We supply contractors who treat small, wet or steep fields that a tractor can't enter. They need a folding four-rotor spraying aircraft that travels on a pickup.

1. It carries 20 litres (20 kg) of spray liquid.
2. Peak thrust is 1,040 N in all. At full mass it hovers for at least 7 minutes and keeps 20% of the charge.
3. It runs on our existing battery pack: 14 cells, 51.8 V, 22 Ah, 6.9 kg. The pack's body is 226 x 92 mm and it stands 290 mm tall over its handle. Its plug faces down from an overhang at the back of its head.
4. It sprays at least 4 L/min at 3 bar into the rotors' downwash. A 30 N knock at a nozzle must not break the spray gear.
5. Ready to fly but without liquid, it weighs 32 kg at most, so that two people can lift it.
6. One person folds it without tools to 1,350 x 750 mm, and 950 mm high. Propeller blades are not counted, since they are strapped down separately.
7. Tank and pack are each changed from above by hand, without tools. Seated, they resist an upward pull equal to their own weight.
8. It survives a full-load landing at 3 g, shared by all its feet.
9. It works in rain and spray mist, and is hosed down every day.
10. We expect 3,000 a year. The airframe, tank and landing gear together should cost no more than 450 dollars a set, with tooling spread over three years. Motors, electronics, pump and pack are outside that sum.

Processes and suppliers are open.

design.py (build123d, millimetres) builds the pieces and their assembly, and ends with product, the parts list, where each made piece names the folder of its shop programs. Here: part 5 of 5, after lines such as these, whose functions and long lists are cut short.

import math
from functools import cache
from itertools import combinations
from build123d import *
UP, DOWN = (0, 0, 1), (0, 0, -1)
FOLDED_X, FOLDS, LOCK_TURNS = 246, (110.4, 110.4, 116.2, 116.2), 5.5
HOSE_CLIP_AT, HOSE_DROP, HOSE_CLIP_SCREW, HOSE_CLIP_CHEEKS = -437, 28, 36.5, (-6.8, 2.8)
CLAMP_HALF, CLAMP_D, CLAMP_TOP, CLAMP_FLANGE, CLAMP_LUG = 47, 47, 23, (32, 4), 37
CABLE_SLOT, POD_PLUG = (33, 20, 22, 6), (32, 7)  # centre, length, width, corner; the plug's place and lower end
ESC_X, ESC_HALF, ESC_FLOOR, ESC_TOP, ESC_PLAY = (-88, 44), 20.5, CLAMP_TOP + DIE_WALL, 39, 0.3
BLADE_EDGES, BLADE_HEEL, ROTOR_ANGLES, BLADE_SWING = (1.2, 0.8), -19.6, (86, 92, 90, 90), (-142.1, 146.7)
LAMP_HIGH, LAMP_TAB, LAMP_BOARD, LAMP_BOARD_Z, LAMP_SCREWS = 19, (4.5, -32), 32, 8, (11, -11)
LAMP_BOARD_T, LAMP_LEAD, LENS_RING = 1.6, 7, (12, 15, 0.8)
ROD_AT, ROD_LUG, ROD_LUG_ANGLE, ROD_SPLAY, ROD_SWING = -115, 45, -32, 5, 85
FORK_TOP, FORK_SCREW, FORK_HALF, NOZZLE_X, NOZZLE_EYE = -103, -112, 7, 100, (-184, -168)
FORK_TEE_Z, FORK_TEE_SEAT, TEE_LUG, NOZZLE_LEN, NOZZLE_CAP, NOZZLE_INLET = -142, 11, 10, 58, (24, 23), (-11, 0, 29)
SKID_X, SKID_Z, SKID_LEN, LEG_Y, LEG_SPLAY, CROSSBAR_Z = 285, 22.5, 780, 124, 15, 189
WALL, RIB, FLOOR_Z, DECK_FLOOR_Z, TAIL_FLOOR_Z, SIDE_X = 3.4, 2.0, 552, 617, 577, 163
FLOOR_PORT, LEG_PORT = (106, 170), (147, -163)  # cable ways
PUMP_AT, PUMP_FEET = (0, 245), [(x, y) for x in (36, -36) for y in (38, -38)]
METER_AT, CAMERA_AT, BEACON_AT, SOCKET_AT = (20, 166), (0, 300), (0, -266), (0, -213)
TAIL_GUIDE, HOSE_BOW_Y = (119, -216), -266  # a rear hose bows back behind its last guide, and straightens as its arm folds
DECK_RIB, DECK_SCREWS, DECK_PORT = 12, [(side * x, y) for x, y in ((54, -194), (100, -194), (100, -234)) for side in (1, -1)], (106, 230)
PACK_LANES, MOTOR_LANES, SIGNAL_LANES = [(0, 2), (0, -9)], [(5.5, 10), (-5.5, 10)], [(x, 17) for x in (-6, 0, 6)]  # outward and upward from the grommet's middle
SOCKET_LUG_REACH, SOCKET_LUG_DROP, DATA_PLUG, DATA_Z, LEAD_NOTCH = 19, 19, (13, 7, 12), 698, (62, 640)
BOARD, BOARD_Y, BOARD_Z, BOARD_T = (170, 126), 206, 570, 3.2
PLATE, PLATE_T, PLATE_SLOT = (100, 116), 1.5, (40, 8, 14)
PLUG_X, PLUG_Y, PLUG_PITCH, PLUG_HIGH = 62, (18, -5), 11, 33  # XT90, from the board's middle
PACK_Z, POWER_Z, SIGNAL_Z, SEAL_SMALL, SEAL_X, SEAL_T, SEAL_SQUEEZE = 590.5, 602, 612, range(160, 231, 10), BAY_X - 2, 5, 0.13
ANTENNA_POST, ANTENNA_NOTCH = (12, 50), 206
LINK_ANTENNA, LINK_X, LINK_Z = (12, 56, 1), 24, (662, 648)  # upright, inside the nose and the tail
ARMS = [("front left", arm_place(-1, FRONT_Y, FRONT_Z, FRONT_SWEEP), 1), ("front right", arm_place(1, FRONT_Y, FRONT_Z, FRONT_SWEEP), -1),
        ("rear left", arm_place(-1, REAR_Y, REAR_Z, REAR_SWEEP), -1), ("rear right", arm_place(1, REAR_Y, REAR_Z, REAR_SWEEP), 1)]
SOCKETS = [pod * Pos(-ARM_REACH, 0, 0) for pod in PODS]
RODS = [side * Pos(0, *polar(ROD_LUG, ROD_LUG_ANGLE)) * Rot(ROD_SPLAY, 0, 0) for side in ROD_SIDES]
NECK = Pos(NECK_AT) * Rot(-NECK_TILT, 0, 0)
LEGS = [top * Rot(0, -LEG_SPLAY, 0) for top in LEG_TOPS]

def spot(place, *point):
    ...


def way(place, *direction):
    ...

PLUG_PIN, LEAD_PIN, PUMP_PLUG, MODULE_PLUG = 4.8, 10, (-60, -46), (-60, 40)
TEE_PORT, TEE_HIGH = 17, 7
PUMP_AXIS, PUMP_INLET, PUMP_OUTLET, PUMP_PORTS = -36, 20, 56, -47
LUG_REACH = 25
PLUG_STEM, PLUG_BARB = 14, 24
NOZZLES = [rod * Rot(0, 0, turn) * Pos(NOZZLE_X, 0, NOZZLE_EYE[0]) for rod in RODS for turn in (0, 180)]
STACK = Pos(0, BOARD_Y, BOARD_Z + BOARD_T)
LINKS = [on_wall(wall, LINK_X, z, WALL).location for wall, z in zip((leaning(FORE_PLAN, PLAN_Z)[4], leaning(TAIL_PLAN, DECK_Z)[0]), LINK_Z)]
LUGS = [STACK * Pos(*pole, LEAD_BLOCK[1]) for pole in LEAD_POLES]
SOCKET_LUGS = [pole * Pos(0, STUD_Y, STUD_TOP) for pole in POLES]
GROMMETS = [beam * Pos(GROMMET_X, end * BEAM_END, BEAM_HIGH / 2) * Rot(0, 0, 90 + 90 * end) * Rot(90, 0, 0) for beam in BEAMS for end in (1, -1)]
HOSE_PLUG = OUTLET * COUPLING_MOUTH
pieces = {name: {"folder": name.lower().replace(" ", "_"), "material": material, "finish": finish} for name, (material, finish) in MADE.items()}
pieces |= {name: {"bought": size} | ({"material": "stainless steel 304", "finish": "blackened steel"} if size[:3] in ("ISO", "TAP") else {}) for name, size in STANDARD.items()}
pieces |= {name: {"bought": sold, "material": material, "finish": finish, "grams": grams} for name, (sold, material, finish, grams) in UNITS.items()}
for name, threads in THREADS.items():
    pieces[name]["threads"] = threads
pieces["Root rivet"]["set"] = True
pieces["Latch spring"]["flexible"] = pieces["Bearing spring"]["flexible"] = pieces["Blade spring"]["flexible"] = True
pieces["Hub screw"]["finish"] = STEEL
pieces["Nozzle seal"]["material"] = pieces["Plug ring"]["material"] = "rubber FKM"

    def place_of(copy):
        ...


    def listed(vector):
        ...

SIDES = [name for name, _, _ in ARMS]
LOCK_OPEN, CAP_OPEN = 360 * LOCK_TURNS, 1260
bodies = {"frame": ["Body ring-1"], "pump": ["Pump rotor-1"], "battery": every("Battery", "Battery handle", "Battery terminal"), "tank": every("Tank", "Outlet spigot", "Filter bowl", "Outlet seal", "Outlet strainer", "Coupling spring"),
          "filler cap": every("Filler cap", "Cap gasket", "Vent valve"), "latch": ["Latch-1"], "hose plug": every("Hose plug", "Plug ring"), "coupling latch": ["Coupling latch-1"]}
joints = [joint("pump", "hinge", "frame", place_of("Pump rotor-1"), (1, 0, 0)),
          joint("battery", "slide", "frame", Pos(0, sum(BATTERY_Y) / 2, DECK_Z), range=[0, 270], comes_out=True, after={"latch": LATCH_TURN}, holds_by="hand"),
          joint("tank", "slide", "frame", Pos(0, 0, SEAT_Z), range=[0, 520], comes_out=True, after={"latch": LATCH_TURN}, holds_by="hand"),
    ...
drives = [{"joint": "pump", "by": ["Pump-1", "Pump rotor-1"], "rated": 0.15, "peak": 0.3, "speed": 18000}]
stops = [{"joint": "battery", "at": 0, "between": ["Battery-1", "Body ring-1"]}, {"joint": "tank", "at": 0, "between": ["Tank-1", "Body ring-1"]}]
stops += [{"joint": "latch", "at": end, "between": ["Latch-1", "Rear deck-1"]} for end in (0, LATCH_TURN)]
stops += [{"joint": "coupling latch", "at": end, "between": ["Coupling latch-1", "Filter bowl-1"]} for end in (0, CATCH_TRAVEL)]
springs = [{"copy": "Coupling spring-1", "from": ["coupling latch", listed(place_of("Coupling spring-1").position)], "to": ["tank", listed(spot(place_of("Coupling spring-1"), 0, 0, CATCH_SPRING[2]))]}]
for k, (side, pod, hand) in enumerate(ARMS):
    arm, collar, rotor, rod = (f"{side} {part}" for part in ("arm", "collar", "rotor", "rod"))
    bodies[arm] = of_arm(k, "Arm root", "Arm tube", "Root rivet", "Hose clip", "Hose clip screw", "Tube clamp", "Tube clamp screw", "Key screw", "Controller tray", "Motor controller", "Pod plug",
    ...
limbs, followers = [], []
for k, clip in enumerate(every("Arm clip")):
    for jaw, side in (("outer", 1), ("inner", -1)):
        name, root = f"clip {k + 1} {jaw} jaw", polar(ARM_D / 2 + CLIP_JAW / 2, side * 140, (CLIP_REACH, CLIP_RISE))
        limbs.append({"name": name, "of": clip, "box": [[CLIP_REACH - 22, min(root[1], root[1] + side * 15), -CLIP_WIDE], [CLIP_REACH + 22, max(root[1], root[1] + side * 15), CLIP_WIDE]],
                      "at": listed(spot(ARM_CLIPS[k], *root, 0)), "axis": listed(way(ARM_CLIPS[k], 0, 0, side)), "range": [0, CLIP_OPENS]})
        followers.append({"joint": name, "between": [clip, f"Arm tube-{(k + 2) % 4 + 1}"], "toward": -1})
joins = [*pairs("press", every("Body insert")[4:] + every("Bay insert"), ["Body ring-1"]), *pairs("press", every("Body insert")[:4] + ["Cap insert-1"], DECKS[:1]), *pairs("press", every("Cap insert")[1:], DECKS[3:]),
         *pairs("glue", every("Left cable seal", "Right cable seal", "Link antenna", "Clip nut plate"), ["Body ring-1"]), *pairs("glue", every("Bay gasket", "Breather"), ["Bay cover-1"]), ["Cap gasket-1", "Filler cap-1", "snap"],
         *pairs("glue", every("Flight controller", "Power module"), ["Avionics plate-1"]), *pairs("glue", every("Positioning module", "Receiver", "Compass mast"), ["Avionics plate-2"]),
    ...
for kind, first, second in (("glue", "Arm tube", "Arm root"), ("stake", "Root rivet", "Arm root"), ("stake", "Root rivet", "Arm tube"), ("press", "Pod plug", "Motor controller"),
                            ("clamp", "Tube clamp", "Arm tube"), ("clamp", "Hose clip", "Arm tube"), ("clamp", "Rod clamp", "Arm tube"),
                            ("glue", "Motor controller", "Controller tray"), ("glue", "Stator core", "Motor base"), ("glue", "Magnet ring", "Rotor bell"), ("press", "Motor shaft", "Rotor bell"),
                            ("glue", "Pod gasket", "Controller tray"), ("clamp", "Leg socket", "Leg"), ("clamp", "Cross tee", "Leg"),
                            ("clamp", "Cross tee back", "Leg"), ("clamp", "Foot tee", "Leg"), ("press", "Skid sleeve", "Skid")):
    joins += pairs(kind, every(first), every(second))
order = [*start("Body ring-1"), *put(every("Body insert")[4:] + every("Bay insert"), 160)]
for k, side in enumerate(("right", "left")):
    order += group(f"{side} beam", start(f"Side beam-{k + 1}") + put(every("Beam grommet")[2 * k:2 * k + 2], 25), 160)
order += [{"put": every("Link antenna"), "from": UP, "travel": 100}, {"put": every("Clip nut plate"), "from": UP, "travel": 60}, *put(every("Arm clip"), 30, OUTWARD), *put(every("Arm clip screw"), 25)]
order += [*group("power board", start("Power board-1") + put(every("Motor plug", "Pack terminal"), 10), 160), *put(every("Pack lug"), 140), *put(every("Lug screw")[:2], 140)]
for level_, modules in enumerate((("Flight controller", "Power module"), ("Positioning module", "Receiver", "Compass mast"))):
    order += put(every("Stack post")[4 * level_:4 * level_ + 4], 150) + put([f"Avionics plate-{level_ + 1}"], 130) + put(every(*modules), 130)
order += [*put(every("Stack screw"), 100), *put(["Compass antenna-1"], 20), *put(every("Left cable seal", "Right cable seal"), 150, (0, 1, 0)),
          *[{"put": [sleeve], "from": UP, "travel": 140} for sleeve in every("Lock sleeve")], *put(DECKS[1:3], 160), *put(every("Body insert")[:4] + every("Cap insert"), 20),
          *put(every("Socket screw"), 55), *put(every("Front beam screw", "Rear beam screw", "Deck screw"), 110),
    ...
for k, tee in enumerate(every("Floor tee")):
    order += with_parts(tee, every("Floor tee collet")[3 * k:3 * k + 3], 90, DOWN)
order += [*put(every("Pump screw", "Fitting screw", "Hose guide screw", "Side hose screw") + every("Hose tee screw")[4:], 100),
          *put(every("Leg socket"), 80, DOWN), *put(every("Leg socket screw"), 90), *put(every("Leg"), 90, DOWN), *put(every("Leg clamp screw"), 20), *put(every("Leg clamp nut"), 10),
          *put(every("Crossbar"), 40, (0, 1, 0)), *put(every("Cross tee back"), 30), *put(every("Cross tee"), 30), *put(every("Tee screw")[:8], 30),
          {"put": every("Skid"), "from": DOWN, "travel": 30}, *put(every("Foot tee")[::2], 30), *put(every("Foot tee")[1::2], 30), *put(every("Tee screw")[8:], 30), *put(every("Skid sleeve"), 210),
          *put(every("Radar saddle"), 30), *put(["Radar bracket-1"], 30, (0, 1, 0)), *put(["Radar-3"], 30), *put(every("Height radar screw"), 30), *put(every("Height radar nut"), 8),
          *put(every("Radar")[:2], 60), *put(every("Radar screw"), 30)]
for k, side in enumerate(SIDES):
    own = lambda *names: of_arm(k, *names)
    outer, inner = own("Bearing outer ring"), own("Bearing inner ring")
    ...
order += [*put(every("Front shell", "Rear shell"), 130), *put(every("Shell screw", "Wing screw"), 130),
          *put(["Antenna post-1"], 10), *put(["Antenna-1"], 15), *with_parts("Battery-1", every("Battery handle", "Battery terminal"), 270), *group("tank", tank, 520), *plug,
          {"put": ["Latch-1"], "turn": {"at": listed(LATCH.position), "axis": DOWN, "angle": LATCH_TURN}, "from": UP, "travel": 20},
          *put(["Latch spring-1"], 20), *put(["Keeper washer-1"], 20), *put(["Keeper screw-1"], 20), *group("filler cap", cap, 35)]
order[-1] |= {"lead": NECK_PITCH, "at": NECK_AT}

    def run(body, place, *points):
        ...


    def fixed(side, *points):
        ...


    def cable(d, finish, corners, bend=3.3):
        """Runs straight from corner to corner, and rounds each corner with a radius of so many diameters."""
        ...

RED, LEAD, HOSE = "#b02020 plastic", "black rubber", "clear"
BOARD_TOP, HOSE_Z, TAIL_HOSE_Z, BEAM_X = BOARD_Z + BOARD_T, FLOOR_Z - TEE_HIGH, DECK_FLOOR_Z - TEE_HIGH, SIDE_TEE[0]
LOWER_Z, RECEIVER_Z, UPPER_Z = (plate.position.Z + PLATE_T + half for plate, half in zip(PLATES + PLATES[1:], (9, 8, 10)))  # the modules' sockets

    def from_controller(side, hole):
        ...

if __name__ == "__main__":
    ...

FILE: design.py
    def in_beam(side, lane, front, rear):
        """A lead's straight run through both grommets of a beam, between its bends in front of and behind their webs."""
        middle = GROMMETS[0].position
        return fixed(side, *[(middle.X + lane[0], y, middle.Z + lane[1]) for y in (front, rear)])

    def through_beam(side, hole):
        """From a seal's hole, along the top of the side beam to its rear end."""
        lane = SIGNAL_LANES[hole - 3]
        return fixed(side, (102, SEAL_SMALL[hole], SIGNAL_Z), (GROMMETS[0].position.X + lane[0], 162, SIGNAL_Z)) + in_beam(side, lane, 148, -150 if hole == 5 else -152)

    def down_leg(leg, end):
        """Beside a left leg and along its crossbar to the back of a radar."""
        return run("frame", LEGS[leg], (-13, 0, -110), (-13, 0, -325)) + fixed(-1, (165, end * LEG_Y, 201), (70, end * LEG_Y, 201), (20, end * (LEG_Y - 8), 228), (20, end * (LEG_Y + 10) + 1, 228))

    # Rails. 51.8 V from the pack, 146 A in hover at 52 kg, 240 A in a climb and 360 A for seconds: two 25 mm2 leads with an M8 lug at each end, from the socket through the right beam's grommets to the power board.
    # 51.8 V, 37 A in hover at 52 kg, 60 A in a climb and 90 A for seconds to each motor controller: a 10 AWG pair with an XT90 at each end; three 5 mm phase pins, 150 A, plug its stator in; 12 V 0.2 A to its lamp.
    # 51.8 V, fused 5 A, to the pump; 51.8 V, fused 3 A, to the power module, which gives 12 V 3 A (receiver, radars, camera) and 5 V 3 A (flight controller, positioning, flow meter, beacon).
    # The flight controller commands each motor controller and the pump by a lead of its own, reads the pack's current, cells and heat by a data lead, and passes the low rails on to the sensors.
    # The receiver has a coaxial lead to a link antenna in the nose, and one to another in the tail.
    # There are no brakes, encoders or stop button: disarming stops the motors, and pulling the pack cuts every rail.
    # A motor's leads lie in waves in the arm tube, which pay out the 65 mm that folding takes; a rear hose lies in a bow under the tail, and a front one hangs in a loop.
    # Thin leads are sheathed, with two to four cores; hoses are listed with them, and the ties on the legs are left out
    cables, WAVE_STEP, WAVES = [], 32, [5] + [-16, 16] * 7 + [-10]
    for k, (name, pod, hand) in enumerate(ARMS):
        side, arm, rod = (-1, 1)[k % 2], f"{name} arm", f"{name} rod"
        for n, (d, finish, lane) in enumerate(zip((5, 5, 3), (RED, LEAD, LEAD), (-7.5, -1.5, 4) if k < 2 else (-1.5, -7.5, 4))):
            y = BOARD_Y + PLUG_Y[k // 2] + (0.5 - n) * PLUG_PITCH if n < 2 else SEAL_SMALL[6 - k // 2]
            z = POWER_Z if n < 2 else SIGNAL_Z
            corners = fixed(side, (PLUG_X + 4.4, y, z)) if n < 2 else from_controller(side, 6 - k // 2)
            if k < 2:
                corners += fixed(side, (102, y, z)) + run("frame", SOCKETS[k], (-86, hand * lane, 6))
            else:
                corners += fixed(side, (98, y, z)) + in_beam(side, MOTOR_LANES[n], 143 + 5 * n, -151 + 2 * n) if n < 2 else through_beam(side, 5)
                corners += run("frame", SOCKETS[k], (-86, hand * lane, 6))
            corners += run("frame", SOCKETS[k], (-66, hand * lane, 6)) + run(arm, SOCKETS[k], *[(130 + WAVE_STEP * w, hand * lane, z) for w, z in enumerate(WAVES)])
            cables.append(cable(d, finish, corners + run(arm, pod, *[(POD_PLUG[0], hand * lane, z) for z in (WAVES[-1], POD_PLUG[1])]), 3.2))
        for finish, y in ((RED, -2.1), (LEAD, 2.1)):
            cables.append(cable(1.5, finish, run(arm, pod, (40, y, ESC_FLOOR), (40, y, LAMP_LEAD), (CLAMP_HALF + LAMP_BOARD_Z - LAMP_BOARD_T, y, LAMP_LEAD))))
        tee_y = FORK_TEE_SEAT + TEE_HIGH
        feed = (fixed(side, (BEAM_X + 22, 44, HOSE_Z), (195, 44, HOSE_Z), (195, 215, HOSE_Z - 3)) if k < 2 else
                fixed(side, (BEAM_X, 24, HOSE_Z), (BEAM_X, -53, HOSE_Z), *[(TAIL_GUIDE[0], y, z) for y, z in ((-92, HOSE_Z), (-161, HOSE_Z), (-196, TAIL_HOSE_Z), (HOSE_BOW_Y, TAIL_HOSE_Z))]))
        cables.append(cable(8, HOSE, feed + run(arm, pod, (HOSE_CLIP_AT - 60, 0, -HOSE_DROP), (ROD_AT - 120, 0, -HOSE_DROP)) + run(rod, RODS[k], (0, tee_y, -42), (0, tee_y, FORK_TEE_Z + TEE_PORT + 5))))
        inlet_z = NOZZLE_EYE[0] + NOZZLE_INLET[2]
        cables += [cable(6, HOSE, run(rod, RODS[k], (end * (TEE_PORT + 3), tee_y, FORK_TEE_Z), (end * 46, tee_y, FORK_TEE_Z), (end * 81, 0, inlet_z), (end * (NOZZLE_X + NOZZLE_INLET[0]), 0, inlet_z))) for end in (1, -1)]
    # The pack's leads climb the floor's slope behind the beam, cross under the rear deck between its towers, and turn up behind it
    for n, (finish, front, rear, climb, (x, y)) in enumerate(((RED, 167, -152, (128, -175, 613), (107, -209)), (LEAD, 170, -155, (152, -192, 635), (110, -220)))):
        first, last, under_deck_z = spot(LUGS[n], LUG_REACH, 0, 0), spot(SOCKET_LUGS[1 - n], 0, -SOCKET_LUG_REACH, -SOCKET_LUG_DROP), LEAD_NOTCH[1] + 8
        cables.append(cable(9, finish, fixed(1, (first.X, first.Y, PACK_Z), (96, first.Y, PACK_Z)) + in_beam(1, PACK_LANES[n], front, rear)
                            + fixed(1, climb, (x, y, under_deck_z), (last.X, y, under_deck_z), (last.X, last.Y, under_deck_z), tuple(last)), 3.1))
    for side in (1, -1):
        cables.append(cable(8, HOSE, fixed(1, (62 + side * 20, 128, HOSE_Z)) + fixed(side, (94, 128, HOSE_Z), (BEAM_X, 76, HOSE_Z), (BEAM_X, 64, HOSE_Z))))
    (port_x, port_y), (deck_x, deck_y), pump_z = FLOOR_PORT, DECK_PORT, FLOOR_Z + PUMP_AXIS
    down_port = lambda side, hole, z: fixed(side, (port_x - 4 + 4 * hole, SEAL_SMALL[hole], SIGNAL_Z), (port_x - 4 + 4 * hole, port_y, 597), (port_x - 4 + 4 * hole, port_y, z))
    down_to_seal = lambda side, hole, z: fixed(side, (72, SEAL_SMALL[hole], z), (72, SEAL_SMALL[hole], SIGNAL_Z))
    nose, tail = (spot(link, 0, end * LINK_ANTENNA[1] / 2.5, -LINK_ANTENNA[2]) for link, end in zip(LINKS, (-1, 1)))
    slot_y, compass, data = BOARD_Y + PLATE_SLOT[2], place_of("Compass antenna-1").position + (15, 0, 0), spot(place_of("Data plug-1"), 0, 0, DATA_PLUG[2])
    cables += [cable(3, LEAD, corners) for corners in (
        run("frame", STACK, (*PUMP_PLUG, 0), (*PUMP_PLUG, SIGNAL_Z - BOARD_TOP)) + down_port(-1, 0, 534) + fixed(-1, (76, 208, 534), (30, 208, 534), (30, 223.5, 534)),  # pump, power
        from_controller(-1, 1) + down_port(-1, 1, 530) + fixed(-1, (78, 204, 530), (18, 204, 530), (18, 220.7, 530)),  # pump, command
        from_controller(-1, 2) + down_port(-1, 2, 510) + down_leg(3, 1),  # front radar
        from_controller(-1, 3) + through_beam(-1, 3) + fixed(-1, (121, -171, 662), (116, SOCKET_AT[1], 662), (*SOCKET_AT, 662), (0, data.Y - 16, 662), (0, data.Y - 16, data.Z), tuple(data)),  # pack, data
        from_controller(-1, 4) + through_beam(-1, 4)[:-1] + fixed(-1, *[(x, LEG_PORT[1] + 1, z) for x, z in ((GROMMETS[0].position.X, GROMMETS[0].position.Z + SIGNAL_LANES[1][1]), (LEG_PORT[0] - 1, 572), (LEG_PORT[0] - 1, 510))]) + down_leg(2, -1),  # rear radar
        from_controller(1, 1) + down_port(1, 1, 510) + fixed(1, (70, METER_AT[1], 510), (METER_AT[0] + 17, METER_AT[1], 510)),  # flow meter
        from_controller(1, 2) + down_port(1, 2, 536) + fixed(1, (90, 303, 536), (14, 303, 536)),  # camera
        from_controller(1, 3) + through_beam(1, 3) + fixed(1, (121, -171, 662), (115, -222, 674), (112, -250, 654), (56, BEACON_AT[1], 630), (*BEACON_AT, 630), (*BEACON_AT, TAIL_FLOOR_Z)),  # beacon
        fixed(1, (37, 245, RECEIVER_Z), (56, 245, RECEIVER_Z)) + down_to_seal(1, 4, RECEIVER_Z) + through_beam(1, 4)
        + fixed(1, (129, -172, 664), (120, -223, 675), (116, -254, 664), (56, -278, 664), (LINK_X, -298, 664)) + [("frame", tail)],  # tail antenna
        fixed(1, (37, 253, RECEIVER_Z), (72, 253, RECEIVER_Z)) + down_to_seal(1, 7, RECEIVER_Z - 14)
        + fixed(1, (deck_x, deck_y, SIGNAL_Z), (deck_x, deck_y, 634), (deck_x, 284, 634), (LINK_X, 284, 640)) + [("frame", nose)],  # nose antenna
        fixed(-1, (30, 184, UPPER_Z), (72, 184, UPPER_Z)) + down_to_seal(-1, 7, UPPER_Z - 14)
        + fixed(-1, (deck_x, deck_y, SIGNAL_Z), (deck_x, deck_y, 638), (140, ANTENNA_NOTCH, 623), (168, ANTENNA_NOTCH, 623), (168, ANTENNA_NOTCH, 670)),  # satellite antenna
        fixed(1, (20, LEG_Y + 11, 228), (20, LEG_Y - 6, 228), (58, LEG_Y - 6, 222), (58, LEG_Y + 24, 196), (58, LEG_Y + 24, 146), (29, LEG_Y + 24, 146)),  # height radar
        run("frame", STACK, (*MODULE_PLUG, 0), (*MODULE_PLUG, LOWER_Z - BOARD_TOP), (-17, MODULE_PLUG[1], LOWER_Z - BOARD_TOP)),  # power module
        fixed(-1, (7, 233, LOWER_Z), (7, 208, LOWER_Z)),  # flight controller, supply
        fixed(1, (14, 208, LOWER_Z), (14, slot_y, LOWER_Z), (14, slot_y, RECEIVER_Z), (14, 236, RECEIVER_Z)),  # receiver
        fixed(1, (2, 208, LOWER_Z), (2, slot_y, LOWER_Z), (2, slot_y, UPPER_Z), (2, 194, UPPER_Z)),  # positioning
        fixed(1, tuple(compass), (compass.X, compass.Y, UPPER_Z), (compass.X, 194, UPPER_Z)))]  # compass
    barb = spot(HOSE_PLUG, 0, 0, PLUG_BARB)
    cables += [cable(12, HOSE, [("hose plug", barb)] + fixed(1, (barb.X, 140, barb.Z), (*METER_AT, 430), (*METER_AT, FLOOR_Z - 62))),
               cable(12, HOSE, fixed(1, (PUMP_INLET, METER_AT[1] + 26, pump_z), (PUMP_INLET, PUMP_AT[1] + PUMP_PORTS, pump_z))),
               cable(8, HOSE, fixed(1, (PUMP_OUTLET, PUMP_AT[1] + PUMP_PORTS, pump_z), (PUMP_OUTLET, 182, pump_z), (62, 166, HOSE_Z), (62, 150, HOSE_Z)), 3.1)]

    def at_all(part, value, sides=SIDES):
        return {f"{side} {part}": value for side in sides}

    askew = {f"{side} rotor": 3600 + hand * (angle - 75) for (side, _, hand), angle in zip(ARMS, ROTOR_ANGLES)}
    show = [{"light": True, "seconds": 0.4}, {"move": at_all("rotor", 3600) | {"pump": 2880}, "seconds": 3.5, "steady": True},
            {"move": at_all("collar", LOCK_OPEN) | at_all("rod", ROD_SWING, SIDES[2:]), "seconds": 0.8}]
    show += [{"move": at_all("arm", FOLDS[k], SIDES[k:k + 2]) | dict(list(askew.items())[k:k + 2]), "seconds": 1} for k in (2, 0)]

    flows = [{"of": "water", "bar": 0.05, "in": listed(spot(NECK, 0, 0, -20)), "out": listed(barb - (0, 2, 0)), "bore": 7},
             {"of": "water", "bar": 5, "in": [PUMP_INLET, PUMP_AT[1] + PUMP_PORTS + 2, pump_z], "out": [PUMP_OUTLET, PUMP_AT[1] + PUMP_PORTS + 2, pump_z], "bore": 4},
             {"of": "water", "bar": 5, "in": listed(spot(NOZZLES[0], *NOZZLE_INLET) + way(NOZZLES[0], 2, 0, 0)), "out": listed(spot(NOZZLES[0], 0, 0, 2 - NOZZLE_LEN - NOZZLE_CAP[1])), "bore": 1}]

    product = {"name": "Folding 20-litre spraying quadcopter", "yearly": 3000, "pieces": pieces, "bodies": bodies, "joins": joins, "joints": joints, "stops": stops, "drives": drives,
               "limbs": limbs, "followers": followers, "springs": springs,
               "tools": [{"on": "Tank-1", "at": [0, 10, 560], "payload_kg": 20}], "balances": True, "cables": cables, "order": order, "show": show,
               "carries": [{"on": ["Tank-1"], "newtons": 200}],
               "spec": {"grams": 26100, "volts": 52, "flows": flows, "loads": [{"on": "Propeller hub-1", "newtons": 260, "way": UP}]}}  # the mass is an estimate from the frame's, the motors' and the pack's
